We sell stage instruments and have no five-string electric bass guitar. Working players ask us for one that they can wear for a whole evening and adjust themselves.

1. Volume and cost: 1,000 a year, at a works cost of no more than 900 euros each.
2. Strings: it takes our stock set, tuned B, E, A, D, G (3.18, 2.54, 2.03, 1.65 and 1.14 mm, with 6 mm ball ends), at a scale of 889 mm. Each pulls up to 220 N, all five 1,100 N, for years on end.
3. Range: two octaves on every string, each fret within 0.2 mm of its true place. The player's hand must reach the last one.
4. Playing height: 2 to 3 mm between string and 17th fret as delivered. The owner can correct the neck's bow in either direction with a common hand tool.
5. Each string can be set separately at the bridge, by at least 10 mm in length and 2.5 mm in height.
6. Tuning: by finger and thumb, with no more than 0.25 N m. One turn takes up at most 2 mm of string, and the pitch stays when the hand lets go.
7. Pickups: 2 to 4 mm below the outer strings, both open and held at the last fret, and adjustable.
8. Sound: bass and treble can each be boosted by at least 12 dB. The output takes a 6.35 mm plug.
9. If it needs a battery: one 9 V 6LR61, changed without tools, lasting 400 hours of playing and switched off when the plug is out.
10. Weight: no more than 4.5 kg strung.
11. Strap: the upper fixing lies level with frets 12 to 15, so that the neck does not sink. Each fixing holds 140 N.
12. It fits the hard case we already stock, 1,200 mm long and 360 mm wide inside.
13. Stage use: sweat, and the humidity of both winter and summer.

## Design

Heights z are measured from the tail.

**1. What five strings ask of the wood**
The strings pull 5 × 220 = 1,100 N. They run about 15 mm in front of the middle of the neck's depth, so they bend it with 1,100 × 0.015 = 16.5 N m, day and night. The tightest duty at the head is the B string on its post: 220 × (7 + 3.18)/2 = 1,120 N mm.

**2. One length of maple from tail to head**
A bolted neck is cheaper and can be replaced. But its pocket and screws need a square block of body behind the top frets, where the hand must go. I run the neck through the body instead and glue a wing to each side. Bridge, neck and tuners then share one maple blank, glued up from three strips, and no joint between neck and body carries the string pull. The heel can also be carved freely: level with fret 20 its treble flank is only about 9 mm deep. The price is a long blank and a neck that can't be changed.

**3. A head short enough for the case**
Five tuners in one row, 37 mm apart, would put the last post at 1,047.5 + 4 × 37 = 1,195.5 mm. With the 41 mm of head beyond it, the bass would be 1,237 mm long, too long for the case. Three tuners on the bass side and two on the treble side give 1,163 mm. The head tilts back 12 degrees, so each string presses on the brass nut with 2 × 220 × sin 6° = 46 N. The neck thickens from 15 to 19 mm behind the nut, where the slot for the truss rod's key cuts into it.

**4. Straightening the neck both ways**
A single rod in a curved channel can only pull the neck back. Humidity moves wood both ways, so I use an M5 rod beside a flat steel bar, with a block at each end. The rod is captive in the head block and threaded in the tail block, so it can pull or push. At 2,400 N the thread bears 2,400/14.2 = 169 MPa. The rod lies 5.47 mm from the bar's middle and gives 13 N m against the strings' 16.5; a little forward bow is wanted. All its steel parts are S355, which welds well. The bar's stress, estimated at 210 to 260 MPa, is still to be tested. The owner turns the rod with a 4 mm hex key and about 0.2 × 2,400 × 0.005 = 2.4 N m.

**5. Twenty-four frets in one clamping**
Radius, slots, dot holes and outline are routed in one set-up, so every slot shares one datum. This asks for slots as wide as a fine end mill, 1.2 mm, while the fret's tang is 0.6 mm thick. The tangs are therefore crimped to either side in turn, to 1.3 mm over all. The crimps centre each fret and hold it while epoxy sets. Sawn slots would grip the barbs directly but need a second set-up. My trade-off is that glue holds the frets, which makes replacing them slower.

**6. Tuners that stay where they are left**
A single-start worm and a 21-tooth wheel take up π × 10.18/21 = 1.5 mm of string per turn. The lead angle is atan(0.6/7) = 4.9 degrees, shallow enough for friction to hold if its coefficient stays above 0.6/7 × cos 20° = 0.08. A two-start worm would have 9.7 degrees, and greased steel on bronze could run back. The worm is steel and the wheel phosphor bronze. The string's pull presses the worm's tip into a metal cone in the housing, so no plastic part holds the pitch.

**7. A bridge that stands on the core**
The brass base is 94 × 52 mm, wider than the core. Its recess is 0.5 mm deeper in the wings, so it bears on maple alone. The strings run about 16.5 mm above its underside and try to lift its rear edge: 1,100 × 16.5/40/3 = 150 N on each of the three rear screws. Each has 26 mm of its length in the maple. Every string has its own saddle, with two height screws and a length screw.

**8. Wings, weight and balance**
The wings carry no string pull, so they are ash, slightly lighter than maple. The front is arched and the back hollow; the body thins from 42 mm in the middle to about 35 mm at its widest. The bass horn is long enough to put the strap button near fret 14.

**9. Boost without draining the battery**
Passive tone controls can only cut, so a boost of 12 dB needs an amplifier. At an estimated 0.85 mA, a 550 mAh battery lasts 550/0.85 = 647 hours. The battery's minus runs through the jack's ring contact, which an inserted mono plug connects to the sleeve. A snap lid lets the battery out without tools.

**How each family is made**
- Neck and wings: routed from front and back, drilled in jigs, varnished together. Pocket corners are round and nothing is undercut.
- Fingerboard: rosewood, routed lying flat, oiled.
- Tuner housings and keys: zinc die castings, gold plated. At 5,000 keys, 3,000 right housings and 2,000 left ones a year, casting serves the cost aim better than milling. It asks for draft and a flat parting.
- Worms, posts, bushes, glands, caps, saddles, knobs and strap buttons: turned from bar, plated against sweat.
- Wheels: turned, broached, hobbed.
- Bridge base and nut: milled from brass bar.
- Truss rod's steel parts: cut from bright bar, brazed and welded.
- Covers: cut from 2 mm ABS sheet.
- Saddle springs: coiled from stainless wire. Pickup foam: die cut. Amplifier board: etched FR4.
- Bought, again for cost: pickups, potentiometers, jack, battery box, fret wire, carbon bars, washers and screws.

**Order of assembly**
1. Braze the socket to the rod; add washers, head block, collar and tail block; weld the collar to the rod and the bar to both blocks; clip on the sleeve.
2. Glue the carbon bars into the neck, and bed the rod's tail block in epoxy.
3. Glue on the fingerboard over two pins, glue the side dots into its edge, then glue on the wings over dowels.
4. Fit the face dots and frets, level the frets, sand the seams flush, varnish, and glue in the nut.
5. Build and grease the tuners; fit them from behind, with bushes from the front.
6. Screw down the bridge over its earth wire; fit the saddles.
7. Fit foam, pickups, jack, and the board with its controls; then knobs, battery box, strap buttons and covers.
8. String, tune, and set bow, height and string lengths.

**Check against the brief**
1. Volume: the processes suit 1,000 a year. Cost: not costed; parts and hours must be added up against the 900 euros before release. Casting and bought pickups and potentiometers serve it.
2. Strings and pull: scale met, 889 mm. Stock set: met, the 4.2 mm bridge holes pass the 3.18 mm string and stop the 6 mm balls, and the post slots are 3.6 mm wide. The rear bridge screws are pulled with 150 N each by sum; their hold, the tuners and years under load are to be tested.
3. Frets: 24, drawn at their true places; the 0.2 mm is to be measured after gluing. Reach is to be tested: the cutaway meets the neck near fret 21, so the last three are played over the body's edge.
4. Height at fret 17: met, 2.4 mm as drawn with a straight neck, against 2 to 3; the saddles can shift it by 0.9 mm either way to take up the bow. Bow both ways: to be tested. At 2,400 N the rod leaves 16.5 − 13 = 3.5 N m uncorrected, so its reserve against more forward bow must first be worked out.
5. Saddles: met on all five, 12 mm in length against 10, and 3 mm in height against 2.5.
6. Take-up: met, 1.5 mm against 2. Torque: 1,120/21 = 53 N mm without friction, about 180 N mm with it; to be tested, as is holding.
7. Pickup gap: met with the string held, 2.8 to 3.4 mm over the whole case against 2 to 4. Missed as drawn with it open at the neck pickup, 4.7 mm; the bridge pickup has 3.9. Raising the neck pickup 0.7 mm at set-up would bring it just inside, at 4.0 mm open and 2.1 held. Its screws allow 1.5 mm, but with so little to spare both gaps must be measured.
8. Boost: estimated at 14 dB bass and 17 dB treble; to be tested. The amplifier's parts aren't on the model's board yet. Plug: met, the jack is a 6.35 mm one.
9. Battery: type, lid and switching met; 647 hours by sum, to be tested.
10. Weight: missed. I aimed at 4.4 kg, but the pieces add up to about 4.8 kg, or 4.9 strung. So at least 4.9 − 4.5 = 0.4 kg must go before release: an aluminium bridge base saves about 24 cm³ × 5.8 g/cm³ = 0.14 kg, and wings of alder, at about 0.50 g/cm³ against 0.68 for ash, save about 2,500 cm³ × 0.18 g/cm³ = 0.45 kg. That leaves about 4.3 kg, to be weighed, since planks differ. Alder will grip the strap screws less, and a lighter body lets the neck sink sooner; both are to be tested. The model still has the brass base and the ash wings.
11. Strap: position met, near fret 14 and so within 12 to 15. At 140 N the button's screw is pulled with about 140 × 5.75/6 = 134 N; to be tested.
12. Case: met, 1,163 × 327 mm in 1,200 × 360.
13. Sweat and humidity: varnish, oil and plating; to be tested.

One more weakness: with the volume shut, a faint signal still gets through, an estimated 47 dB down in the low bass. This stays open: the volume circuit must be changed to silence it, or the buyer asked whether it will do.

design.py (build123d, millimetres) builds the pieces and their assembly, and ends with product, the parts list, where each made piece names the folder of its shop programs. Its other words: bodies: what moves as one, the first standing still; joins: how the copies of a body hold; joints: a tree, each at 0 in the pose drawn; stops: copies that meet at the end of a range; couples: gears, screws, belts and cables; followers: pushed along until they touch; springs: their two ends; cables: drawn only; order: each copy with the way it comes from, and how far; show: about six seconds of the product at work; stands: false if it is held, hung or bolted down; carries: the load of its use; yearly: how many are made in a year; spec: the ratings, loads, sizes and flows of such a product. Part 1 of 2:

FILE: design.py
"""Five-string neck-through bass. It stands on its tail, back toward -y; the fingerboard is glued on at y = 0."""
from functools import cache
from math import acos, atan, cos, degrees, pi, radians, sin, sqrt, tan

from build123d import *


# ---- Strings and fingerboard
SCALE, NUT_Z, NUT_W, NUT_T, NUT_H = 889, 985, 46, 5, 9.4
BRIDGE_Z = NUT_Z - SCALE
GAUGES = (3.18, 2.54, 2.03, 1.65, 1.14)  # B, E, A, D, G
STRING_PULL, SADDLE_LOAD, STRAP_PULL = 220, 90, 140  # rated newtons on each string, saddle and strap button
NUT_SLOTS = (3.3, 2.7, 2.2, 1.8, 1.3)
NUT_PITCH, BRIDGE_PITCH, NUT_STRING_Y, SADDLE_STRING_Y = 9.2, 17, 8, 11.4
FRETS, BOARD_END, BOARD_T, BOARD_R, BOARD_CORNER = 24, 310, 6.5, 400, 5
CROWN_W, CROWN_H, TANG_W, TANG_H = 2.8, 1.2, 1.24, 1.6  # the tang is 0.6 thick, and crimped to either side in turn, to 1.3 over all; it is drawn plain and tight
SLOT_W, SLOT_DEPTH = 1.2, 2
PIN_D, PIN_L, PIN_OUT, PINS = 3, 8, 2.5, ((12, 325), (-12, 968))  # they locate the board while it is glued
DOT_FRETS, DOT_PAIR = (3, 5, 7, 9, 12, 15, 17, 19, 21, 24), 9
DOT_D, DOT_T, SIDE_DOT_D, SIDE_DOT_L, SIDE_DOT_Y = 6.35, 1.5, 2, 3, 2.5

# ---- Body: outline corners (x, z, radius)
BODY = [(50, 0, 225), (123, 36, 125), (174, 96, 90), (145, 189, 500), (97, 282, 110), (133, 388, 475), (148, 443, 75), (134, 480, 26),
        (98, 496, 20), (85, 424, 100), (68, 363, 30), (27, 395, 29), (1, 405, 18), (-26, 366, 80), (-56, 344, 30), (-145, 404, 14),
        (-144, 369, 19), (-112, 317, 110), (-110, 244, 160), (-176, 90, 80), (-124, 25, 110), (-49, 0, 270)]
FRONT_Y, FRONT_R, FRONT_EDGE = -3, 800, 9  # the arched front
BACK_Y, BACK_R, BACK_EDGE = -45, 1400, 13  # the hollow back
CORE_HALF, CORE_TAPER, BLEND = 39.5, 0.009, 6.5
DOWEL_D, DOWEL_L, DOWEL_Y, DOWEL_ZS = 8, 35, -26, (30, 328)

# ---- Neck
NECK_TAPER, NECK_FLAT, RAW_TOP = 0.017, 2, 8
# z, height of the treble side, height of the bass side, depth, x of the ridge
HEEL = [(BOARD_END, 23, 27, 39, 4), (330, 23, 27, 39, 4), (350, 22, 27, 39, 4), (365, 16, 26, 39, 5), (380, 7, 23, 38, 6), (392, 3, 19, 35, 7),
        (404, 2, 12, 27, 6), (416, 2, 5, 21, 3), (428, 2, 2.5, 18.7, 1), (440, 2, 2, 18, 0), (452, 2, 2, 18, 0)]
# z, half width, height of the sides, depth, half width of the flat: up to the crest of the volute, and from there into the head
VOLUTE = [(948, 23.6, 2, 15, 2), (960, 23.4, 2, 15.5, 2), (972, 23.2, 2.3, 17, 2), (984, 23, 3, 19, 2)]
THROAT = [VOLUTE[-1], (991, 23.5, 6, 18.4, 8), (998, 26.5, 9.8, 18, 16.5), (1005, 34.3, 13.3, 18.7, 27.5), (1012, 41.7, 15.8, 20, 37)]
HEAD = [(44, 1019, 0), (44, 1024, 20), (28.5, 1084, 380), (28.5, 1158.5, 10), (-5, 1168, 55), (-34, 1148, 8), (-34, 1085, 400), (-44, 1024, 20), (-44, 1019, 0)]
HEAD_Z, HEAD_T, HEAD_TILT, HEAD_EDGE = NUT_Z + NUT_T, 15, 12, 4

# ---- Truss rod and stiffeners
BLOCK, BLOCK_L, BLOCK_ZS, BAR_T, WELD_LAND = 7.938, 40, (387, 939), 3, 4
CHANNEL_W, CHANNEL_DEPTH, ACCESS_W, ACCESS_DEPTH, ACCESS_END = 8.1, BAR_T + BLOCK, 9.6, 11.3, 1046
ROD_D, ROD_PITCH, ROD_THREAD_L, ROD_GRIP, ROD_PLAY, TAPPED_L, THRUST_WASHER = 5, 0.8, 20, 12, 0.2, 16, (7.5, 5.2, 1)
ROD_Y, ROD_END, ROD_PULL = -BAR_T - BLOCK / 2, BLOCK_ZS[0] + BLOCK_L - ROD_GRIP, 2400  # newtons, to straighten the strung neck
SOCKET_D, SOCKET_L, SOCKET_GRIP, SOCKET_HEX, SOCKET_DEPTH, COLLAR_D, COLLAR_L, BRAZE_GAP = 7.9, 20, 10, 4, 6, 7.5, 10, 0.1
SOCKET_Z, COLLAR_Z = BLOCK_ZS[1] + BLOCK_L + THRUST_WASHER[2], BLOCK_ZS[1] - THRUST_WASHER[2] - ROD_PLAY - COLLAR_L
ROD_L, BAR_L, BLOCK_BORE = SOCKET_Z + SOCKET_GRIP - ROD_END, BLOCK_ZS[1] + BLOCK_L - BLOCK_ZS[0] - 2 * WELD_LAND, ROD_D + 0.2
SLEEVE, SLEEVE_Z, SLEEVE_SLIT = (8, ROD_D, 500), BLOCK_ZS[0] + BLOCK_L + 0.4, 1  # it fills the room round the rod, so that the rod can't buzz nor the bar buckle
CARBON, CARBON_L, CARBON_X, CARBON_Z, CARBON_SLOT = 6.35, 600, 11, 650, 6.6
ROD_COVER = [(14.5, 1, 3), (5.5, 62, 5), (-5.5, 62, 5), (-14.5, 1, 3)]
ROD_COVER_SCREWS, COVER_T = ((10, 6), (-10, 6), (0, 56.5)), 2

# ---- Tuners: x and z on the back of the head, side of the key, turn of the key; in the order of the strings
TUNERS = [(21, 1047.5, 1, 0), (16, 1084.5, 1, 0), (11, 1121.5, 1, 0), (-14, 1109, -1, 0), (-18.5, 1063, -1, 80)]
MODULE, TEETH, SHIFT, WORM_PITCH_D, BACKLASH, PRESSURE = 0.6, 21, 0.4, 7, 0.08, 20
LEAD, HELIX = pi * MODULE, -degrees(atan(MODULE / WORM_PITCH_D))  # left-handed: the keys tighten anticlockwise
WORM_Y, WORM_Z = MODULE * (TEETH / 2 + SHIFT) + WORM_PITCH_D / 2, 5.5
CASE_D, CASE_H, SHOULDER, SHOULDER_R, TAB_Y, TAB_R, TAB_SEAT, RIB, DRAFT = 18, 12, 9.5, 1.5, -13, 3.2, 4, 1, 2
BARREL_D, BARREL_FROM, BARREL_TO = 10, -9.5, 23
ROOM_D, ROOM_FLOOR, WORM_BORE, WORM_BORE_END, SHAFT_BORE, THRUST_X, POST_BORE = 14.7, 2.8, 8, -3.3, 4.8, -6.8, 7
REAMED, POINT = 0.2, tan(radians(31))  # stock for the reamer, and slope of the drill's point
PEG_HOLE, SPIGOT_D, SPIGOT_L, WEB_Z, BUSH_THREAD, BUSH_PITCH, RUN = 14, 13.8, 14, -0.5, 11, 0.75, 0.08  # plating takes 0.03 of RUN
WORM_THREAD, WORM_RELIEF_D, WORM_RELIEF_L, WORM_FLATS, FLATS_FROM, END_PLAY = (-3, 4.5), 5.3, 3, 3.7, 26, 0.25
GLAND_FLANGE, GLAND_PLUG, GLAND_BORE, GLAND_TIGHT = (9, 1), 6, 4.9, 0.01  # knurled, and 0.04 tight once plated
WHEEL_Z, WHEEL_T, SQUARE = 3, 5, 4.5
POST_D, POST_TOP, WAIST_D, WAIST, POST_SLOT_W, POST_SLOT_DEPTH, POST_HOLE = 8, -36, 7, (-31.5, -20.5), 3.6, 9, (3.5, 19)
BUSH_AF, BUSH_HEAD, BUSH_L, BUSH_RELIEF_D, BUSH_RELIEF_L, BUSH_BORE, BUSH_WASHER = 14.287, 3, 13.5, 9.9, 2, 8.1, (19, 11.2, 1)
CAP_D, CAP_T, CAP_SEAT, CAP_PLUG, CAP_HOLLOW, CAP_TIGHT = 16.4, 0.8, 15.6, 1.5, 14.5, 0.03  # 0.06 tight once plated
NYLON, NYLON_X, BOW_T, BOW_FREE, BOW_FITTED = (7, 5, 2), BARREL_TO + GLAND_FLANGE[1], 0.15, 0.8, 0.5  # the bowed washer presses with 5 N
KEY = [(0, 3.5, 0), (10, 4.5, 12), (17, 15.5, 4), (25.5, 13.5, 4)]
KEY_NOTCH, KEY_NOTCH_R, KEY_T, KEY_EDGE, KEY_SOCKET, KEY_SEAT, KEY_X = 20.5, 18, 6, 2, 7.5, 18, NYLON_X + NYLON[2] + BOW_FITTED
KEY_HOLES, KEY_PLAY, CORE_DRAFT, WORM_END = (4, 2.2), 0.15, 1.2, KEY_X + KEY_SOCKET

# ---- Bridge, in its own frame on the floor of its recess, with the scale's end at y = 0
BRIDGE_Y, BASE_W, BASE_T, BASE_FROM, BASE_TO, BASE_CORNER, WALL_T, WALL_H = -5, 94, 4, -32, 20, 4, 5, 17
WING_RELIEF = 0.5
BASE_SCREWS = ((-25.5, -20), (0, -20), (25.5, -20), (-25.5, 12), (25.5, 12))
TRACK_W, TRACK_DEPTH, TRAVEL, LIFT, BALL_H, STRING_HOLE, SCREW_HOLE = 3.2, 1, (-10, 2), 1.5, 7, 4.2, 4
SADDLE_D, SADDLE_L, GROOVE_D, GROOVE_R, OFFSET, LEG_X, LEG_D, LEG_L = 9.5, 16.8, 8, 2.5, 2.5, 6.1, 2.5, 10
SETBACKS = (7, 5, 3.5, 2.5, 1.5)
SPRING_D, SPRING_WIRE, SPRING_FREE = 5.1, 0.5, 28

# ---- Pickups and controls
PICKUP, PICKUP_ZS, PICKUP_TOPS, PICKUP_SCREW_X, PICKUP_SINK, FOAM, FOAM_FITTED = (102, 38, 20), (215, 150), (5, 6), 46, 3, (78, 30, 10), 7
PICKUP_HOLE, PICKUP_TILT, PICKUP_TRAVEL = 3.3, 1, (-1.5, 1.5)  # the tops lie 2.8 under the outer strings held at the last fret
FOAM_CORNER, LEAD_X, LEAD_DROP, LEAD_Y, LEAD_D, LEAD_MOUTHS, EARTH = 2, -45, 14.5, -27, 6, (-66, -58), (-12, 90)
POTS = [(-72, 180), (-72, 135), (-99, 152), (-99, 107)]  # volume, balance, treble, bass
SEAT_Y, SEAT_D, CAVITY_Y, LEDGE, POT_H, POT_BUSH, POT_SHAFT, POT_FLAT, POT_HOLE = -12, 22, -18, 11.5, 10, 10, 20, 1.5, 8
KNOB_D, KNOB_H, KNOB_Y, KNOB_BORE, KNOB_SKIRT, KNOB_SCREW_Z, KNOB_DOME = 18.8, 18, -11, (6.1, 15), (14, 4.5), 9.5, 2
PCB = [(-60, 96, 3), (-60, 191, 3), (-84, 191, 3), (-109, 158, 3), (-109, 96, 3)]
PCB_T, PCB_Y, PAD_X, PAD_PITCH, POT_LUG_X, POT_LUG_HOLE = 1.6, CAVITY_Y - POT_H, -63.5, 3.7, 4.8, 1.8
# first wire pad of each lead: neck pickup, bridge pickup, battery, jack, bridge earth
PADS = {"L1": (PAD_X, 168), "L2": (PAD_X, 149), "J3": (PAD_X, 159), "J4": (PAD_X, 112), "J5": (PAD_X, 100)}

# ---- Back and edge
COVER = [(-45.5, 31, 35), (-45.5, 217, 28), (-90, 227, 27), (-146, 115, 110), (-129, 36, 54)]
COVER_SCREWS = [(-71.5, 218.5), (-49.5, 133.5), (-70, 39), (-134, 78.5), (-123.5, 150.5)]
COVER_X, COVER_GAP, COVER_TILT = -93, 0.3, 3.8
BOX_AT, BOX_Y, FLANGE, BOX, BOX_WALL, BOX_SCREW, LID = (-56.5, 282), BACK_Y - 0.3, (29.5, 70, 2.5), (24, 56, 27.6), 1.5, (10.75, 31.5), (21, 53, 2)
BATTERY = (17.5, 48.5, 26.5)  # IEC 6LR61
LEAD_ROOM, WELL_D, PASSAGE_D, PASSAGE = 3, 10, 7, ((-66, -35, 205), (-57, -19, 252))  # the leads run under the box, into a well and to the cavity
BUTTONS, BUTTON_H, BUTTON_D, BUTTON_WAIST, BUTTON_FOOT, FELT = [(113, 488), (86, 17)], 10, 15.5, 7.5, 12, (12, 4, 1.5)
BUTTON_FILLET, BUTTON_SCREW = 2.5, 3.5
JACK_AT, JACK_D, JACK_L, JACK_WALL, JACK_WASHER = (-134, 40), 12, 40, 23, (17, 12.2, 0.6)

BASE, HANG = (Align.CENTER, Align.CENTER, Align.MIN), (Align.CENTER, Align.CENTER, Align.MAX)


# ---------------------------------------------------------------- places
def plan(y):
    return Plane.XZ.offset(-y)


def front(x, y, z):
    return Plane((x, y, z), x_dir=(-1, 0, 0), z_dir=(0, 1, 0)).location


def neck_half(z):
    return NUT_W / 2 + (NUT_Z - z) * NECK_TAPER


def core_half(z):
    return CORE_HALF - z * CORE_TAPER


def fret_z(n):
    return BRIDGE_Z + SCALE * 2 ** (-n / 12)


def sag(x, radius=BOARD_R):
    return radius - sqrt(radius**2 - x**2)


def head_back(z):
    return -(z - HEAD_Z) * tan(radians(HEAD_TILT)) - HEAD_T / cos(radians(HEAD_TILT))


def rounded(corners):
    """A closed outline from corners (u, v, radius)."""
    with BuildSketch() as shape:
        with BuildLine():
            FilletPolyline(*[c[:2] for c in corners], radius=[c[2] for c in corners], close=True)
        make_face()
    return shape.sketch


def on_edge(x, z):
    """The place on the body's edge nearest to x, z, halfway between the rounds, facing outward."""
    rim = rounded(BODY).wire()
    point = rim.closest_points(Vertex(x, z, 0))[0]
    out = rim.tangent_at(rim.param_at_point(point)).rotate(Axis.Z, -90)
    y = (FRONT_Y - sag(x, FRONT_R) - FRONT_EDGE + BACK_Y - sag(x, BACK_R) + BACK_EDGE) / 2
    return Plane((point.X, y, point.Y), x_dir=(0, 1, 0), z_dir=(out.X, 0, out.Y)).location


def on_cover(x, z):
    return cover_at * Pos(x - COVER_X, z)


head_face = front(0, 0, HEAD_Z) * Rot(-HEAD_TILT, 0, 0)
tuner_at = [Pos(x, head_back(z), z) * Rot(90 + HEAD_TILT, 0, 0) for x, z, _, _ in TUNERS]
worm_at = [at * Pos(0, WORM_Y, WORM_Z) * Rot(0, 90 - 90 * side, 0) * Rot(turn, 0, 0) for at, (_, _, side, turn) in zip(tuner_at, TUNERS)]
post_at = [at * Rot(0, 0, -side * turn / TEETH) for at, (_, _, side, turn) in zip(tuner_at, TUNERS)]
nut_xs, bridge_xs = ([(2 - i) * pitch for i in range(5)] for pitch in (NUT_PITCH, BRIDGE_PITCH))
bridge_at = front(0, BRIDGE_Y, BRIDGE_Z)
saddle_ys = [SADDLE_STRING_Y - sag(x) - GROOVE_D / 2 for x in bridge_xs]
saddle_at = [Plane((x + OFFSET, y, BRIDGE_Z - back), x_dir=(0, 0, 1), z_dir=(-1, 0, 0)).location for x, y, back in zip(bridge_xs, saddle_ys, SETBACKS)]
leg_at = [front(at.position.X + x, BRIDGE_Y + BASE_T - TRACK_DEPTH + LEG_L, at.position.Z) for at in saddle_at for x in (LEG_X, -LEG_X)]
length_screw_at = [Pos(x + 2 * OFFSET, y, BRIDGE_Z + BASE_FROM) * Rot(180, 0, 0) for x, y in zip(bridge_xs, saddle_ys)]
spring_lengths = [-BASE_FROM - WALL_T - back - SADDLE_D / 2 for back in SETBACKS]
cover_at = Pos(COVER_X, BACK_Y - sag(COVER_X, BACK_R) - 0.4, 0) * Rot(0, 0, COVER_TILT) * Rot(90, 0, 0)
box_at = Pos(BOX_AT[0], BOX_Y, BOX_AT[1]) * Rot(90, 0, 0)
box_screws = [(a * BOX_SCREW[0], b * BOX_SCREW[1]) for a in (-1, 1) for b in (-1, 1)]
pickup_floors = [(top - PICKUP[2] - FOAM_FITTED, z) for top, z in zip(PICKUP_TOPS, PICKUP_ZS)]
pickup_screw_at = [front(side * PICKUP_SCREW_X, top - PICKUP_SINK, z) for top, z in zip(PICKUP_TOPS, PICKUP_ZS) for side in (1, -1)]
passage = Vector(PASSAGE[0]) - Vector(PASSAGE[1])
button_at, jack_at = [on_edge(*p) for p in BUTTONS], on_edge(*JACK_AT)
dot_zs = {n: (fret_z(n - 1) + fret_z(n)) / 2 for n in DOT_FRETS}
dot_at = [front(x, BOARD_T - sag(x), z) for n, z in dot_zs.items() for x in ((0,) if n % 12 else (-DOT_PAIR, DOT_PAIR))]
side_dot_at = [Pos(neck_half(z), SIDE_DOT_Y, z) * Rot(0, 90, 0) for z in dot_zs.values()]
dowel_at = {side: [Pos(side * core_half(z), DOWEL_Y, z) * Rot(0, 90 * side, 0) for z in DOWEL_ZS] for side in (1, -1)}
flip = Rot(180, 0, 0)


def glue_face(y, z):
    """On the treble wing's glue face, facing the core."""
    return Pos(-core_half(z), y, z) * Rot(0, 90, 0)


# Drilled holes: (place of the mouth, facing out of the hole; diameter
neck_holes = [
    *[(at, PEG_HOLE, HEAD_T + 1) for at in tuner_at],
    *[(at * Pos(0, TAB_Y), 1.4, 12.5) for at in tuner_at],
    *[(head_face * Pos(p), 1.4, 9) for p in ROD_COVER_SCREWS],
    *[(bridge_at * Pos(p), 2.8, 27) for p in BASE_SCREWS],
    *[(at, DOWEL_D, DOWEL_L / 2 + 0.5) for side in (1, -1) for at in dowel_at[side]],
    *[(front(x, 0, z), PIN_D + 0.1, PIN_L - PIN_OUT) for x, z in PINS],
    (front(EARTH[0], BRIDGE_Y, EARTH[1]), 5, BRIDGE_Y - LEAD_Y + 4),
    (glue_face(LEAD_Y, EARTH[1]) * flip, LEAD_D, core_half(EARTH[1]) + EARTH[0])]
bass_holes = [
    *[(at * flip, DOWEL_D, DOWEL_L / 2 + 0.5) for at in dowel_at[1]],
    *[(front(PICKUP_SCREW_X, y, z), 1.8, 14) for y, z in pickup_floors],
    *[(at, 2.5, 26) for at in button_at]]
treble_holes = [
    *[(at * flip, DOWEL_D, DOWEL_L / 2 + 0.5) for at in dowel_at[-1]],
    *[(front(-PICKUP_SCREW_X, y, z), 1.8, 14) for y, z in pickup_floors],
    *[(front(x, SEAT_Y, z), POT_HOLE, SEAT_Y - CAVITY_Y + 1) for x, z in POTS],
    *[(on_cover(*p) * Pos(0, 0, -COVER_T), 1.4, 11) for p in COVER_SCREWS],
    *[(box_at * Pos(p), 1.4, 11) for p in box_screws],
    *[(front(LEAD_X, y, z - LEAD_DROP), 8, y - LEAD_Y + 4) for y, z in pickup_floors],
    *[(glue_face(LEAD_Y, z - LEAD_DROP), LEAD_D, 28) for z in PICKUP_ZS],
    (glue_face(LEAD_Y, EARTH[1]), LEAD_D, 22),
    (Plane(PASSAGE[0], z_dir=passage).location, PASSAGE_D, passage.length),  # drilled from the control cavity, which has room for the chuck
    (jack_at, JACK_D + 0.2, JACK_WALL + 1)]

knob_screw_hole = (Pos(KNOB_D / 2, 0, KNOB_SCREW_Z) * Rot(0, 90, 0), 4, KNOB_D / 2)
dot_holes, side_dot_holes = [(at, DOT_D + 0.05, DOT_T) for at in dot_at], [(at, SIDE_DOT_D + 0.05, SIDE_DOT_L) for at in side_dot_at]
pin_holes = [(front(x, 0, z) * flip, PIN_D + 0.1, PIN_OUT + 0.5) for x, z in PINS]


def drill(holes):
    for at, d, depth in holes:
        with Locations(at * Pos(0, 0, -depth)):
            Cylinder(d / 2, depth + 0.5, align=BASE, mode=Mode.SUBTRACT)


def countersink(places, d, through, mode=Mode.SUBTRACT):
    """Clearance hole and seat for a wood screw of diameter d."""
    with Locations(*places):
        Cylinder(d / 2 + 0.15, through, align=HANG, mode=mode)
        Cone(0, d + 0.1, d + 0.1, align=HANG, mode=mode)


def turned(*profile, mode=Mode.ADD):
    """Revolves a profile of (radius, z) about Z."""
    with BuildSketch(Plane.XZ) as half:
        Polygon(*profile, align=None)
    add(Solid.revolve(half.sketch.face(), 360, Axis.Z), mode=mode)


# ---------------------------------------------------------------- wood
def neck_section(z, half, treble, bass, depth, flat, ridge=0):
    """Straight sides and two quarter ellipses, which meet a flat on the back."""
    quarter = [1, sqrt(0.5), 1]
    with BuildLine(Plane.XY.offset(z)) as rim:
        Polyline((-half, -treble), (-half, RAW_TOP), (half, RAW_TOP), (half, -bass))
        Bezier((half, -bass), (half, -depth), (ridge + flat, -depth), weights=quarter)
        Line((ridge + flat, -depth), (ridge - flat, -depth))
        Bezier((ridge - flat, -depth), (-half, -depth), (-half, -treble), weights=quarter)
    return Face(rim.wire())


def heel_sections():
    return [neck_section(z, neck_half(z), treble, bass, depth, NECK_FLAT, ridge) for z, treble, bass, depth, ridge in HEEL]

@cache
def carved_body():
    """Core, heel and wings as they are when glued up."""
    with BuildPart() as slab:
        extrude(plan(0) * rounded(BODY), amount=70, dir=(0, -1, 0))
        with BuildSketch(Plane.XY.offset(-10)):
            with Locations((0, FRONT_Y - FRONT_R)):
                Circle(FRONT_R)
            with Locations((0, BACK_Y - BACK_R)):
                Circle(BACK_R, mode=Mode.SUBTRACT)
        extrude(amount=520, mode=Mode.INTERSECT)
        fillet(slab.faces().sort_by(SortBy.AREA)[-2:].sort_by(Axis.Y)[0].edges(), BACK_EDGE)
        fillet(slab.faces().sort_by(SortBy.AREA)[-1].edges(), FRONT_EDGE)
    with BuildPart() as body:
        loft(heel_sections())
        fillet(body.faces().sort_by(Axis.Z)[0].edges().sort_by(Axis.Y)[-3:-1], BOARD_CORNER)
        add(slab)
        fillet(body.edges(Select.NEW), BLEND)
        split(bisect_by=plan(0))
    return body.part


def core_room():
    with BuildSketch(plan(10)) as core:
        Polygon(*[(side * core_half(z), z) for side, z in ((1, -10), (1, 520), (-1, 520), (-1, -10))], align=None)
    return Solid.extrude(core.sketch.face(), (0, -80, 0))


@cache
def carved_neck():
    """The blank is glued up from three strips of maple; it is drawn and routed as one block"""
    half, z, _ = HEAD[0]
    depth = -head_back(z)
    side = depth - HEAD_EDGE / cos(radians(HEAD_TILT))
    volute, throat = ([neck_section(z, half, side, side, depth, flat) for z, half, side, depth, flat in rows]
                      for rows in (VOLUTE, [*THROAT, (z, half, side, depth, half - HEAD_EDGE)]))
    with BuildPart() as head:
        extrude(plan(RAW_TOP) * rounded(HEAD), amount=80, dir=(0, -1, 0))
        split(bisect_by=Plane(head_face).offset(-HEAD_T))
        fillet(head.faces().sort_by(Axis.Y)[0].edges().sort_by(Axis.Z)[1:], HEAD_EDGE)
    with BuildPart() as neck:
        loft([heel_sections()[-1], volute[0]], ruled=True)
        loft(volute)
        loft(throat)
        add(head)
        split(bisect_by=plan(0))
        split(bisect_by=Plane(head_face), keep=Keep.BOTTOM)
        add(carved_body() & core_room())
    return neck.part


def floor(y, x, z, width, length, radius):
    with BuildSketch(plan(y)) as pocket:
        with Locations((x, z)):
            RectangleRounded(width, length, radius)
    return pocket.sketch.face()


def groove(depth, x, start, end, width):
    return floor(-depth, x, (start + end) / 2, width, end - start, width / 2 - 0.05)


def front_pockets(relief=0):
    """Floors of the pockets that are routed from the front."""
    with BuildSketch(plan(SEAT_Y)) as seats:
        with Locations(*POTS):
            Circle(SEAT_D / 2)
    return {
        "bridge recess": [floor(BRIDGE_Y - relief, 0, BRIDGE_Z + (BASE_FROM + BASE_TO) / 2, BASE_W + 1, BASE_TO - BASE_FROM + 1, BASE_CORNER + 0.5)],
        "pickup pockets": [floor(y, 0, z, PICKUP[0] + 1, PICKUP[1] + 1, 4) for y, z in pickup_floors],
        "knob seats": seats.sketch.faces(),
        "rod channel": [groove(CHANNEL_DEPTH, 0, BLOCK_ZS[0] - CHANNEL_W / 2, NUT_Z, CHANNEL_W), groove(ACCESS_DEPTH, 0, SOCKET_Z - 2, ACCESS_END, ACCESS_W)],
        "stiffener slots": [groove(CARBON_SLOT, x, CARBON_Z - CARBON_L / 2 - 4, CARBON_Z + CARBON_L / 2 + 4, CARBON_SLOT) for x in (-CARBON_X, CARBON_X)]}


def back_pockets():
    """Floors of the pockets that are routed from the back."""
    with BuildSketch(plan(CAVITY_Y)) as cavity:
        add(rounded(COVER))
        offset(amount=-LEDGE)
        nut = (jack_at * Pos(0, 0, -JACK_WALL - 10)).position
        way = Plane(jack_at).z_dir
        with Locations((nut.X, nut.Z)):  # a flat for the jack's nut
            RectangleRounded(20, 34, 6.5, rotation=degrees(atan(way.Z / way.X)))
    bottom, (x, z) = BOX_Y + BOX[2] + LEAD_ROOM, BOX_AT
    return {
        "control cavity": [cavity.sketch.face()],
        "battery box seat": [floor(BOX_Y, *BOX_AT, FLANGE[0] + 0.5, FLANGE[1] + 0.5, 3.75)],
        "battery box pocket": [floor(bottom, x, z, BOX[0] + 0.5, BOX[1] + 0.5, 4.25)],
        "well for its leads": [groove(-bottom, x, z - (BOX[1] + WELL_D) / 2, z - BOX[1] / 2 + WELL_D, WELL_D)]}


def cover_ledge():
    with BuildSketch(Plane(on_cover(0, 0)).offset(-COVER_T)) as ledge:
        add(rounded(COVER))
        offset(amount=COVER_GAP)
    return ledge.sketch.face()


def rout(pockets, way):
    for faces in pockets.values():
        for face in faces:
            extrude(face, amount=60, dir=(0, way, 0), mode=Mode.SUBTRACT)


def carved_wing(side):
    return (carved_body() - core_room()).solids().sort_by(Axis.X)[-(side > 0)]


def make_neck():
    with BuildPart() as neck:
        add(carved_neck())
        rout(front_pockets(), 1)
        drill(neck_holes)
    return neck.part


def make_bass_wing():
    with BuildPart() as wing:
        add(carved_wing(1))
        rout(front_pockets(WING_RELIEF), 1)
        drill(bass_holes)
    return wing.part


def make_treble_wing():
    """Its cavity is screened with conductive paint, which the potentiometers' bodies earth."""
    ledge = cover_ledge()
    with BuildPart() as wing:
        add(carved_wing(-1))
        rout(front_pockets(WING_RELIEF), 1)
        rout(back_pockets(), -1)
        extrude(ledge, amount=15, dir=Plane(cover_at).z_dir, mode=Mode.SUBTRACT)
        drill(treble_holes)
    return wing.part


def board_outline():
    return rounded([(side * neck_half(z), z, r) for side, z, r in ((1, BOARD_END, BOARD_CORNER), (1, NUT_Z, 0), (-1, NUT_Z, 0), (-1, BOARD_END, BOARD_CORNER))])


def make_fingerboard():
    with BuildPart() as slots:  # their floor follows the top
        with BuildSketch(plan(0)):
            with Locations(*[(0, fret_z(n)) for n in range(1, FRETS + 1)]):
                Rectangle(2 * NUT_W, SLOT_W)
        extrude(amount=-BOARD_T - 1)
        with Locations((0, BOARD_T - BOARD_R, 0)):
            Cylinder(BOARD_R - SLOT_DEPTH, NUT_Z, align=BASE, mode=Mode.SUBTRACT)
    with BuildPart() as board:
        for z in (BOARD_END - 3, NUT_Z + 3):
            with BuildSketch(Plane.XY.offset(z)):
                Rectangle(2 * neck_half(z) + 6, 2 * BOARD_T + 2)
                with Locations((0, BOARD_T - BOARD_R)):
                    Circle(BOARD_R, mode=Mode.INTERSECT)
        loft()
        extrude(plan(0) * board_outline(), amount=BOARD_T + 1, dir=(0, 1, 0), mode=Mode.INTERSECT)
        add(slots, mode=Mode.SUBTRACT)
        drill(dot_holes + side_dot_holes + pin_holes)
    return board.part


def make_fret(n):
    with BuildPart() as fret:
        with BuildSketch(Plane.YZ):
            with BuildLine():
                ThreePointArc((0, -CROWN_W / 2), (CROWN_H, 0), (0, CROWN_W / 2))
                Polyline((0, CROWN_W / 2), (0, TANG_W / 2), (-TANG_H, TANG_W / 2), (-TANG_H, -TANG_W / 2), (0, -TANG_W / 2), (0, -CROWN_W / 2))
            make_face()
        revolve(axis=Axis((0, -BOARD_R, 0), (0, 0, 1)))
        with BuildSketch():  # ends flush with the board, and bevelled
            half = neck_half(fret_z(n)) - 0.05
            top = -sag(half)
            Polygon((half, -5), (half, top), (half - 2, top + 3), (2 - half, top + 3), (-half, top), (-half, -5), align=None)
        extrude(amount=CROWN_W, both=True, mode=Mode.INTERSECT)
    return fret.part.moved(Pos(0, BOARD_T, fret_z(n)))


def make_nut():
    with BuildPart() as nut:
        Box(NUT_W, NUT_T, NUT_H + 1, align=BASE)
        with Locations((0, 0, NUT_H - BOARD_R)):
            Cylinder(BOARD_R, NUT_T, rotation=(90, 0, 0), mode=Mode.INTERSECT)
        for x, width in zip(nut_xs, NUT_SLOTS):
            with Locations(Pos(-x, -NUT_T / 2, NUT_STRING_Y - sag(x)) * Rot(-HEAD_TILT, 0, 0)):  # falls toward the head
                Box(width, 3 * NUT_T, NUT_H, align=BASE, mode=Mode.SUBTRACT)
    return nut.part


def make_cover(corners, screws):
    with BuildPart() as cover:
        extrude(rounded(corners), amount=COVER_T, dir=(0, 0, -1))
        countersink([Pos(p) for p in screws], 2, COVER_T)
    return cover.part


def make_control_cover():
    return make_cover(COVER, COVER_SCREWS)


def make_rod_cover():
    return make_cover(ROD_COVER, ROD_COVER_SCREWS)


# ---------------------------------------------------------------- truss rod
def make_truss_rod():  # M5 at its tail
    return make_ring(ROD_D, 0, ROD_L)


def make_truss_bar():
    return make_bar(BLOCK, BAR_T, BAR_L)


def make_truss_sleeve():
    with BuildPart() as sleeve:
        add(make_ring(*SLEEVE))
        Box(SLEEVE[0], SLEEVE_SLIT, SLEEVE[2], align=(Align.MIN, Align.CENTER, Align.MIN), mode=Mode.SUBTRACT)
    return sleeve.part


def make_block(bore, depth):
    with BuildPart() as block:
        Box(BLOCK, BLOCK, BLOCK_L, align=BASE)
        drill([(Pos(0, 0, BLOCK_L), bore, depth)])
    return block.part


def make_tail_block():  # its thread is blind, which keeps the epoxy out
    return make_block(ROD_D, TAPPED_L + 4)


def make_head_block():
    return make_block(BLOCK_BORE, BLOCK_L)


def make_truss_collar():
    return make_ring(COLLAR_D, ROD_D + BRAZE_GAP, COLLAR_L)


def make_truss_socket():
    with BuildPart() as socket:
        Cylinder(SOCKET_D / 2, SOCKET_L, align=BASE)
        drill([(flip, ROD_D + BRAZE_GAP, SOCKET_GRIP), (Pos(0, 0, SOCKET_L), SOCKET_HEX, SOCKET_L)])
        with BuildSketch(Plane.XY.offset(SOCKET_L)):  # for a 4 mm key to ISO 2936
            RegularPolygon(SOCKET_HEX / 2 + 0.03, 6, major_radius=False)
        extrude(amount=-SOCKET_DEPTH, mode=Mode.SUBTRACT)
    return socket.part


# ---------------------------------------------------------------- tuner: z runs out of the back of the head, along the post
def teardrop(inset=0):
    r, tab = CASE_D / 2 - inset, TAB_R - inset
    lean = (r - tab) / -TAB_Y
    x, y = sqrt(1 - lean**2), -lean
    with BuildSketch() as shape:
        with BuildLine():
            ThreePointArc((r * x, r * y), (0, r), (-r * x, r * y))
            Line((-r * x, r * y), (-tab * x, TAB_Y + tab * y))
            ThreePointArc((-tab * x, TAB_Y + tab * y), (0, TAB_Y - tab), (tab * x, TAB_Y + tab * y))
            Line((tab * x, TAB_Y + tab * y), (r * x, r * y))
        make_face()
    return shape.sketch


def tab_recess():
    with BuildPart() as recess:
        extrude(Pos(0, 0, TAB_SEAT) * teardrop(RIB), amount=CASE_H, dir=(0, 0, 1))
        Cylinder(CASE_D / 2, 3 * CASE_H, mode=Mode.SUBTRACT)
    return recess.part


def wheel_room():
    height = CASE_H - ROOM_FLOOR
    with BuildPart() as room:
        with Locations((0, 0, ROOM_FLOOR)):
            Cone(ROOM_D / 2, ROOM_D / 2 + height * tan(radians(CORE_DRAFT)), height, align=BASE)
    return room.part


def housing_holes(side):
    """Cap seat, post bearing, thread for the bush, and the worm's two bearings; the string presses the worm into the cone that ends the second."""
    top, mouth = Pos(0, 0, CASE_H), Pos(side * BARREL_TO, WORM_Y, WORM_Z) * Rot(0, 90 * side, 0)
    return [(top, CAP_SEAT, CAP_PLUG + 0.7), (top, POST_BORE, CASE_H + SPIGOT_L), (Pos(0, 0, -SPIGOT_L) * flip, BUSH_THREAD, SPIGOT_L + WEB_Z),
            (mouth, WORM_BORE, BARREL_TO - WORM_BORE_END), (mouth, SHAFT_BORE, BARREL_TO - THRUST_X)]


def shouldered(outline):
    """An outline with the square shoulders on which the barrel lies."""
    r = CASE_D / 2
    return outline + rounded([(r, 0, 0), (r, SHOULDER, SHOULDER_R), (-r, SHOULDER, SHOULDER_R), (-r, 0, 0)])


def housing_body(side):
    """The outside, with draft both ways from the worm's axis."""
    parting, recess, foot, top, r = Plane.XY.offset(WORM_Z), tab_recess(), shouldered(teardrop()), shouldered(Circle(CASE_D / 2)), BARREL_D / 2
    with BuildPart() as barrel:
        turned((0, BARREL_FROM), (r, BARREL_FROM + 0.3), (r, BARREL_TO), (0, BARREL_TO))
    with BuildPart() as body:
        extrude(parting * foot, amount=WORM_Z, dir=(0, 0, -1), taper=DRAFT)
        extrude(parting * top, amount=CASE_H - WORM_Z, dir=(0, 0, 1), taper=DRAFT)
        add(Pos(0, WORM_Y, WORM_Z) * Rot(0, 90 * side, 0) * barrel.part)
        Cone(SPIGOT_D / 2 - 0.2, SPIGOT_D / 2, SPIGOT_L, align=HANG)
        add(recess, mode=Mode.SUBTRACT)
    return body.part


def make_housing(side):
    body, room = housing_body(side), wheel_room()
    with BuildPart() as housing:
        add(body)
        add(room, mode=Mode.SUBTRACT)
        drill(housing_holes(side))
        for at, d, depth in housing_holes(side)[-2:]:
            with Locations(at * Pos(0, 0, -depth)):
                Cone(0, (d - REAMED) / 2, (d - REAMED) / 2 * POINT, align=HANG, mode=Mode.SUBTRACT)
        countersink([Pos(0, TAB_Y, TAB_SEAT)], 2, TAB_SEAT)
    return housing.part


def make_right_housing():
    return make_housing(1)


def make_left_housing():
    return make_housing(-1)


def worm_profile():
    """Thrust cone and pilot, thread, relief, journal, shaft."""
    r, shaft, relief, (start, end) = (WORM_BORE - RUN) / 2, (SHAFT_BORE - RUN) / 2, WORM_RELIEF_D / 2, WORM_THREAD
    journal, shoulder, cone = end + WORM_RELIEF_L, BARREL_TO - GLAND_PLUG - END_PLAY, (SHAFT_BORE - REAMED) / 2
    tip = THRUST_X - (cone - 0.8) * POINT
    return [(0, tip), (0.8, tip), (cone, THRUST_X), (shaft, THRUST_X + 0.5), (shaft, start), (r, start), (r, end), (relief, end), (relief, journal),
            (r, journal), (r, shoulder), (shaft, shoulder), (shaft, WORM_END), (0, WORM_END)]


def make_worm():  # single start, left-handed
    root, out, flank = WORM_PITCH_D / 2 - 1.25 * MODULE, WORM_BORE / 2 + 0.1, tan(radians(PRESSURE))
    gap = [(r, way * (LEAD / 4 + (r - WORM_PITCH_D / 2) * flank)) for r, way in ((root, -1), (out, -1), (out, 1), (root, 1))]
    with BuildPart() as turn:
        with BuildSketch(Plane.XZ):
            Polygon(*gap, align=None)
        sweep(path=Edge.make_helix(LEAD, LEAD, WORM_PITCH_D / 2, lefthand=True), is_frenet=True)
    with BuildPart() as worm:
        turned(*worm_profile())
        for k in range(-2, 3):
            add(Pos(0, 0, k * LEAD) * Rot(0, 0, -90) * turn.part, mode=Mode.SUBTRACT)
        for way in (-1, 1):
            with Locations((way * (WORM_FLATS / 2 + 1), 0, FLATS_FROM)):
                Box(2, SHAFT_BORE, WORM_END, align=BASE, mode=Mode.SUBTRACT)
        drill([(Pos(0, 0, WORM_END), 2, 7.5)])
    return worm.part


def gland_profile():
    r, (d, thick) = (WORM_BORE + GLAND_TIGHT) / 2, GLAND_FLANGE
    return [(0, -GLAND_PLUG), (r - 0.2, -GLAND_PLUG), (r, 0.5 - GLAND_PLUG), (r, 0), (d / 2, 0), (d / 2, thick), (0, thick)]


def make_gland():  # keeps the worm in its barrel
    with BuildPart() as gland:
        turned(*gland_profile())
        Hole(GLAND_BORE / 2)
    return gland.part


def make_wheel():
    pitch_r = MODULE * TEETH / 2
    base_r, root_r, tip_r = pitch_r * cos(radians(PRESSURE)), pitch_r + (SHIFT - 1.25) * MODULE, pitch_r + (SHIFT + 1) * MODULE
    thick = LEAD / 2 + 2 * SHIFT * MODULE * tan(radians(PRESSURE)) - BACKLASH
    involute = lambda r: tan(acos(base_r / r)) - acos(base_r / r) if r > base_r else 0
    half = lambda r: thick / 2 / pitch_r + involute(pitch_r) - involute(r)
    with BuildSketch() as teeth:
        with BuildLine():
            for k in range(TEETH):
                at = lambda r, way, k=k: Vector(0, r).rotate(Axis.Z, degrees(way * half(r)) + 360 * k / TEETH)
                Polyline(at(root_r, 1, k - 1), at(root_r, -1), at(base_r, -1))
                ThreePointArc(at(base_r, -1), at(pitch_r, -1), at(tip_r, -1))
                Line(at(tip_r, -1), at(tip_r, 1))
                ThreePointArc(at(tip_r, 1), at(pitch_r, 1), at(base_r, 1))
                Line(at(base_r, 1), at(root_r, 1))
        make_face()
    twist = degrees(WHEEL_T / 2 * tan(radians(HELIX)) / pitch_r)
    with BuildPart() as wheel:
        loft([Rot(0, 0, -twist) * teeth.sketch, Pos(0, 0, WHEEL_T) * Rot(0, 0, twist) * teeth.sketch], ruled=True)
        Box(SQUARE + RUN, SQUARE + RUN, 3 * WHEEL_T, mode=Mode.SUBTRACT)
    return wheel.part


def post_profile():
    r, journal, (low, high) = (POST_D - RUN) / 2, (POST_BORE - RUN) / 2, WAIST
    foot, shoulder = WHEEL_Z + WHEEL_T - 0.2, WEB_Z - 0.1
    return [(0, POST_TOP), (r - 0.5, POST_TOP), (r, POST_TOP + 0.5), (r, low), (WAIST_D / 2, low + 1.5), (WAIST_D / 2, high - 1.5), (r, high),
            (r, shoulder), (journal, shoulder), (journal, foot), (0, foot)]


def make_post():
    profile = post_profile()
    with BuildPart() as post:
        turned(*profile)
        with BuildSketch(Plane.XY.offset(WHEEL_Z)):
            Circle(POST_D)
            Rectangle(SQUARE, SQUARE, mode=Mode.SUBTRACT)
        extrude(amount=WHEEL_T, mode=Mode.SUBTRACT)
        with Locations((0, 0, POST_TOP)):
            Box(2 * POST_D, POST_SLOT_W, POST_SLOT_DEPTH, align=BASE, mode=Mode.SUBTRACT)
        drill([(Pos(0, 0, profile[-1][1]), 3, 9), (Pos(0, 0, POST_TOP) * flip, *POST_HOLE)])  # for the wheel screw, and for the string's cut end
    return post.part

def key_body():
    outline = rounded([*[(x, -y, r) for x, y, r in KEY], (KEY_NOTCH, 0, KEY_NOTCH_R), *KEY[::-1]])
    with BuildPart() as key:
        extrude(outline, amount=KEY_T / 2, both=True)
        fillet([e for e in key.edges().filter_by(Plane.XY) if e.center().X > 0.1], KEY_EDGE)
    return key.part


def key_socket():
    with BuildPart() as socket:
        with BuildSketch(Plane.YZ):
            Circle((SHAFT_BORE - RUN + KEY_PLAY) / 2)
            Rectangle(2 * SHAFT_BORE, WORM_FLATS + KEY_PLAY, mode=Mode.INTERSECT)
        extrude(amount=KEY_SOCKET)
    return socket.part


def key_screw_hole(end=KEY[-1][0]):  # cored, with draft
    draft = tan(radians(CORE_DRAFT))
    head, shank = (d / 2 for d in KEY_HOLES)
    with BuildPart() as hole:
        turned((0, KEY_SOCKET), (shank, KEY_SOCKET), (shank + draft * (KEY_SEAT - KEY_SOCKET), KEY_SEAT), (head, KEY_SEAT), (head + draft * (end - KEY_SEAT), end), (0, end))
    return Rot(0, 90, 0) * hole.part


def make_key():
    body, cores = key_body(), [key_socket(), key_screw_hole()]
    with BuildPart() as key:
        add(body)
        add(cores, mode=Mode.SUBTRACT)
    return key.part


def bush_profile():
    r, relief = BUSH_THREAD / 2, BUSH_RELIEF_D / 2
    return [(0, 0), (relief, 0), (relief, BUSH_RELIEF_L), (r, BUSH_RELIEF_L), (r, BUSH_L - 0.5), (r - 0.5, BUSH_L), (0, BUSH_L)]


def make_bush():
    with BuildPart() as bush:
        with BuildSketch():
            RegularPolygon(BUSH_AF / 2, 6, major_radius=False)
        extrude(amount=-BUSH_HEAD)
        turned(*bush_profile())
        Hole(BUSH_BORE / 2)
    return bush.part


def cap_profile():
    r = (CAP_SEAT + CAP_TIGHT) / 2
    return [(0, CAP_T), (CAP_D / 2, CAP_T), (CAP_D / 2, 0), (r, 0), (r, 0.3 - CAP_PLUG), (r - 0.15, -CAP_PLUG), (0, -CAP_PLUG)]


def make_cap():
    with BuildPart() as cap:
        turned(*cap_profile())
        drill([(Pos(0, 0, -CAP_PLUG) * flip, CAP_HOLLOW, CAP_PLUG)])  # leaves a springy skirt
    return cap.part


# ---------------------------------------------------------------- bridge
def tracks():
    """Middle and length of the grooves in which the height screws stand; their ends stop the saddles just past their travel."""
    return [(-x - OFFSET + way * LEG_X, sum(TRAVEL) / 2) for x in bridge_xs for way in (-1, 1)], TRAVEL[1] - TRAVEL[0] + LEG_D + 1


def wall_holes():
    at = lambda x, height: Pos(x, BASE_FROM, height) * Rot(90, 0, 0)
    return [*[(at(-x, BALL_H), STRING_HOLE, WALL_T + 1) for x in bridge_xs],
            *[(at(-x - 2 * OFFSET, y - BRIDGE_Y), SCREW_HOLE, WALL_T + 1) for x, y in zip(bridge_xs, saddle_ys)]]


def make_bridge_base():
    places, length = tracks()
    with BuildPart() as base:
        with BuildSketch():
            with Locations((0, (BASE_FROM + BASE_TO) / 2)):
                RectangleRounded(BASE_W, BASE_TO - BASE_FROM, BASE_CORNER)
        extrude(amount=WALL_H)
        with Locations((0, BASE_FROM + WALL_T, BASE_T)):
            Box(2 * BASE_W, BASE_W, WALL_H, align=(Align.CENTER, Align.MIN, Align.MIN), mode=Mode.SUBTRACT)
        with BuildSketch(Plane.XY.offset(BASE_T)):
            with Locations(*places):
                SlotOverall(length, TRACK_W, rotation=90)
        extrude(amount=-TRACK_DEPTH, mode=Mode.SUBTRACT)
        countersink([Pos(x, y, BASE_T) for x, y in BASE_SCREWS], 4, BASE_T)
        drill(wall_holes())
    return base.part


def saddle_holes():
    return [(Pos(SADDLE_D / 2, 0, -OFFSET) * Rot(0, 90, 0), 3, SADDLE_D + 1),
            *[(Pos(0, SADDLE_D / 2, z) * Rot(-90, 0, 0), LEG_D, SADDLE_D + 1) for z in (-LEG_X, LEG_X)]]


def make_saddle():
    with BuildPart() as saddle:
        Cylinder(SADDLE_D / 2, SADDLE_L)
        chamfer(saddle.edges().filter_by(GeomType.CIRCLE), 0.3)
        with Locations((0, 0, OFFSET)):
            Torus(GROOVE_D / 2 + GROOVE_R, GROOVE_R, mode=Mode.SUBTRACT)
        drill(saddle_holes())
    return saddle.part


def make_saddle_spring(i):
    return make_ring(SPRING_D, SPRING_D - 2 * SPRING_WIRE, spring_lengths[i])


# ---------------------------------------------------------------- small made pieces
def make_knob():  # knurled
    r = KNOB_D / 2
    with BuildPart() as knob:
        Cylinder(r, KNOB_H, align=BASE)
        fillet(knob.edges().sort_by(Axis.Z)[-1], KNOB_DOME)
        drill([(flip, *KNOB_BORE), (flip, *KNOB_SKIRT), knob_screw_hole])
    return knob.part


def button_profile():
    foot, waist, top = BUTTON_FOOT / 2, BUTTON_WAIST / 2, BUTTON_D / 2
    return [(0, 0), (foot, 0), (foot, 0.8), (waist, 3), (waist, 5.5), (top, BUTTON_H - 0.8), (top, BUTTON_H), (0, BUTTON_H)]


def make_strap_button():
    with BuildPart() as button:
        turned(*button_profile())
        fillet(button.edges().filter_by(GeomType.CIRCLE).filter_by(lambda e: e.radius < BUTTON_WAIST / 2 + 0.1), BUTTON_FILLET)
        countersink([Pos(0, 0, BUTTON_H)], BUTTON_SCREW, BUTTON_H)
    return button.part


def make_pickup_foam():
    with BuildPart() as foam:
        with BuildSketch():
            RectangleRounded(*FOAM[:2], FOAM_CORNER)
        extrude(amount=FOAM[2])
    return foam.part


def make_preamp_board():
    outline = rounded([(-x, z, r) for x, z, r in PCB])
    with BuildPart() as board:
        extrude(outline, amount=PCB_T, dir=(0, 0, 1))
        drill([(Pos(side * POT_LUG_X - x, z, PCB_T), POT_LUG_HOLE, PCB_T) for x, z in POTS for side in (-1, 1)])
    return board.part


# ---------------------------------------------------------------- bought parts
def make_ring(outside, bore, height):
    with BuildPart() as ring:
        Cylinder(outside / 2, height, align=BASE)
        if bore:
            Hole(bore / 2)
    return ring.part


def make_bar(*size):
    with BuildPart() as bar:
        Box(*size, align=BASE)
    return bar.part


def make_thin_nut(flats, bore, height):
    with BuildPart() as nut:
        with BuildSketch():
            RegularPolygon(flats / 2, 6, major_radius=False)
            Circle(bore / 2, mode=Mode.SUBTRACT)
        extrude(amount=height)
    return nut.part


def make_bowed_washer():  # drawn at its free height, in the middle of its gap
    outside, bore, _ = NYLON
    rise = BOW_FREE - BOW_T
    r = outside**2 / 8 / rise + rise / 2
    with BuildPart() as washer:
        with BuildSketch(Plane.XZ):
            with Locations((0, rise - r)):
                Circle(r + BOW_T)
                Circle(r, mode=Mode.SUBTRACT)
        extrude(amount=outside, both=True)
        Cylinder(outside / 2, 2 * BOW_FREE + 1, mode=Mode.INTERSECT)
        Hole(bore / 2)
    return washer.part


def make_wood_screw(d, length):
    with BuildPart() as screw:
        turned((0, 0), (d, 0), (d / 2, -d / 2), (d / 2, 1.2 * d - length), (0.04 * d, -length), (0, -length))
        for turn in (0, 90):  # cross recess
            with BuildSketch(Plane.XZ.rotated((0, 0, turn))):
                Polygon((-0.55 * d, 0), (0, -0.55 * d), (0.55 * d, 0), align=None)
            extrude(amount=0.12 * d, both=True, mode=Mode.SUBTRACT)
    return screw.part


def make_socket_screw(d, length, key, head_d=0, head_h=0, crown=0):
    with BuildPart() as screw:
        head = [(head_d / 2 - crown, head_h), (head_d / 2, head_h - min(crown, 0.85 * head_h)), (head_d / 2, 0)] if head_d else []
        turned((0, head_h), *head, (d / 2, 0), (d / 2, 0.12 * d - length), (0.38 * d, -length), (0, -length))
        with BuildSketch(Plane.XY.offset(head_h)):
            RegularPolygon(key / 2, 6, major_radius=False)
        extrude(amount=-0.65 * key, mode=Mode.SUBTRACT)
    return screw.part


def make_pickup():
    width, length, height = PICKUP
    with BuildPart() as pickup:
        with BuildSketch():
            RectangleRounded(width, length, 4)
        extrude(amount=-height)
        fillet(pickup.edges().group_by(Axis.Z)[-1], 1)
        drill([(Pos(x, 0), *hole) for x in (-PICKUP_SCREW_X, PICKUP_SCREW_X) for hole in ((6, PICKUP_SINK), (PICKUP_HOLE, height))])
        countersink([Pos(x, 0, -PICKUP_SINK) for x in (-PICKUP_SCREW_X, PICKUP_SCREW_X)], 2.5, height)
    return pickup.part


def make_pot_body():
    with BuildPart() as pot:
        Box(9.5, 11.3, POT_H, align=HANG)
        Cylinder(3.5, POT_BUSH, align=BASE)
        drill([(Pos(0, 0, POT_BUSH), 6.05, POT_BUSH + 3)])
    return pot.part


def make_pot_shaft():
    with BuildPart() as shaft:
        turned((0, -3), (2.98, -3), (2.98, POT_SHAFT), (0, POT_SHAFT))
        with Locations((POT_FLAT + 1, 0, POT_BUSH + 2)):
            Box(2, 6, 10, align=BASE, mode=Mode.SUBTRACT)
    return shaft.part


def make_jack():  # takes a 6.35 mm plug to IEC 60603-11
    r = JACK_D / 2
    with BuildPart() as jack:
        turned((3.2, 1.5), (7, 1.5), (7.5, 1), (7.5, 0), (r, 0), (r, -JACK_L), (0, -JACK_L), (0, -31), (3.2, -31))
        with Locations(*[(0, y, -JACK_L) for y in (-3.5, 0, 3.5)]):  # tip, ring and sleeve lugs
            Box(2.5, 0.6, 6, align=HANG)
    return jack.part


def make_battery_box():
    with BuildPart() as box:
        with BuildSketch():
            RectangleRounded(*FLANGE[:2], 3.5)
        extrude(amount=FLANGE[2])
        fillet(box.edges().group_by(Axis.Z)[-1], 0.6)
        with BuildSketch():
            RectangleRounded(*BOX[:2], 4)
        extrude(amount=-BOX[2])
        with Locations((0, 0, BOX_WALL - BOX[2])):
            with Locations((0, 1.5)):
                Box(BATTERY[0] + 0.6, BATTERY[1] + 0.1, 2 * BOX[2], align=BASE, mode=Mode.SUBTRACT)
        with Locations((0, 0, -0.5)):
            Box(LID[0] + 0.5, LID[1] + 0.5, 2 * FLANGE[2], align=BASE, mode=Mode.SUBTRACT)
        with Locations((0, LID[1] / 2, 1)):  # room for a fingernail
            Box(12, 4, FLANGE[2], align=BASE, mode=Mode.SUBTRACT)
        countersink([Pos(x, y, FLANGE[2]) for x, y in box_screws], 2, FLANGE[2])
    return box.part


LID_HINGE = Pos(0, 1.5 - LID[1] / 2, FLANGE[2] - LID[2] / 2)


def make_battery_lid():
    width, length, thick = LID
    with BuildPart() as lid:
        Cylinder(thick / 2, width + 0.5, rotation=(0, 90, 0))
        Box(width, length - 1.5, thick, align=(Align.CENTER, Align.MIN, Align.CENTER))
        with Locations((0, 3, thick / 2)):
            Box(width, 0.8, 0.5, align=HANG, mode=Mode.SUBTRACT)
        with Locations(*[(0, length - back, thick / 2) for back in (3, 4.5, 6)]):  # grip
            Box(12, 0.7, 0.4, align=HANG, mode=Mode.SUBTRACT)
    return lid.part


# ---------------------------------------------------------------- strings and wires
# The wires have 100 mm of slack, so that the board lifts out; they are drawn taut
def xyz(at, *point):
    return list((at * Pos(*point or (0, 0, 0))).position)


def way(at, *direction):
    return list(Vector(xyz(at, *direction)) - at.position)


def cable(d, finish, points, bodies=None, bend=2):
    """Straight from point to point, with a short bend at each."""
    points, through = [Vector(p) for p in points], []
    bodies = bodies or ["frame"] * len(points)
    for k, (a, b) in enumerate(zip(points, points[1:])):
        step = (b - a).normalized()
        ease = min(bend, (b - a).length / 3)
        through += [[bodies[k], list(a + step * ease * (k > 0)), list(step)], [bodies[k + 1], list(b - step * ease * (k < len(points) - 2)), list(step)]]
    return {"d": d, "finish": finish, "through": through}


def string(i):
    d, x, side, post = GAUGES[i], bridge_xs[i], TUNERS[i][2], post_at[i]
    r, low, high, nut_y = (WAIST_D + d) / 2, WAIST[1] - 2, WAIST[0] + 2.5, NUT_STRING_Y - sag(nut_xs[i]) + d / 2
    line = cable(d, "stainless steel", [
        (x, BRIDGE_Y + BALL_H, BRIDGE_Z + BASE_FROM - 3), (x, BRIDGE_Y + BALL_H, BRIDGE_Z + BASE_FROM + WALL_T + 1),
        (x, saddle_ys[i] + (GROOVE_D + d) / 2 + 0.2, BRIDGE_Z - SETBACKS[i] - 1), (nut_xs[i], nut_y, NUT_Z + 1), xyz(post, -side * r, 0, low)],
        ["frame", "frame", f"saddle {i + 1}", "frame", "frame"])
    for k in range(1, 9):  # wraps, then the end runs through the slot and down the post's hole; only that end turns with the post
        a = k * 0.48 * pi
        line["through"].append(["frame", xyz(post, -side * r * cos(a), r * sin(a), low + (high - low) * k / 8), way(post, side * sin(a), cos(a), -0.1)])
    line["through"] += [[f"post {i + 1}", xyz(post, -3 * side, 0, high), way(post, side, 0, 0)],
                        *[[f"post {i + 1}", xyz(post, 0, 0, z), way(post, 0, 0, 1)] for z in (high + 3, POST_TOP + POST_HOLE[1] - 1)]]
    return line


def wire(colour, points, ref, pin, start="frame"):
    x, z = PADS[ref][0], PADS[ref][1] - PAD_PITCH * pin
    return cable(1, f"{colour} plastic", [*points, (x, PCB_Y + 4, z), (x, PCB_Y, z)], [start, *["frame"] * (len(points) + 1)])
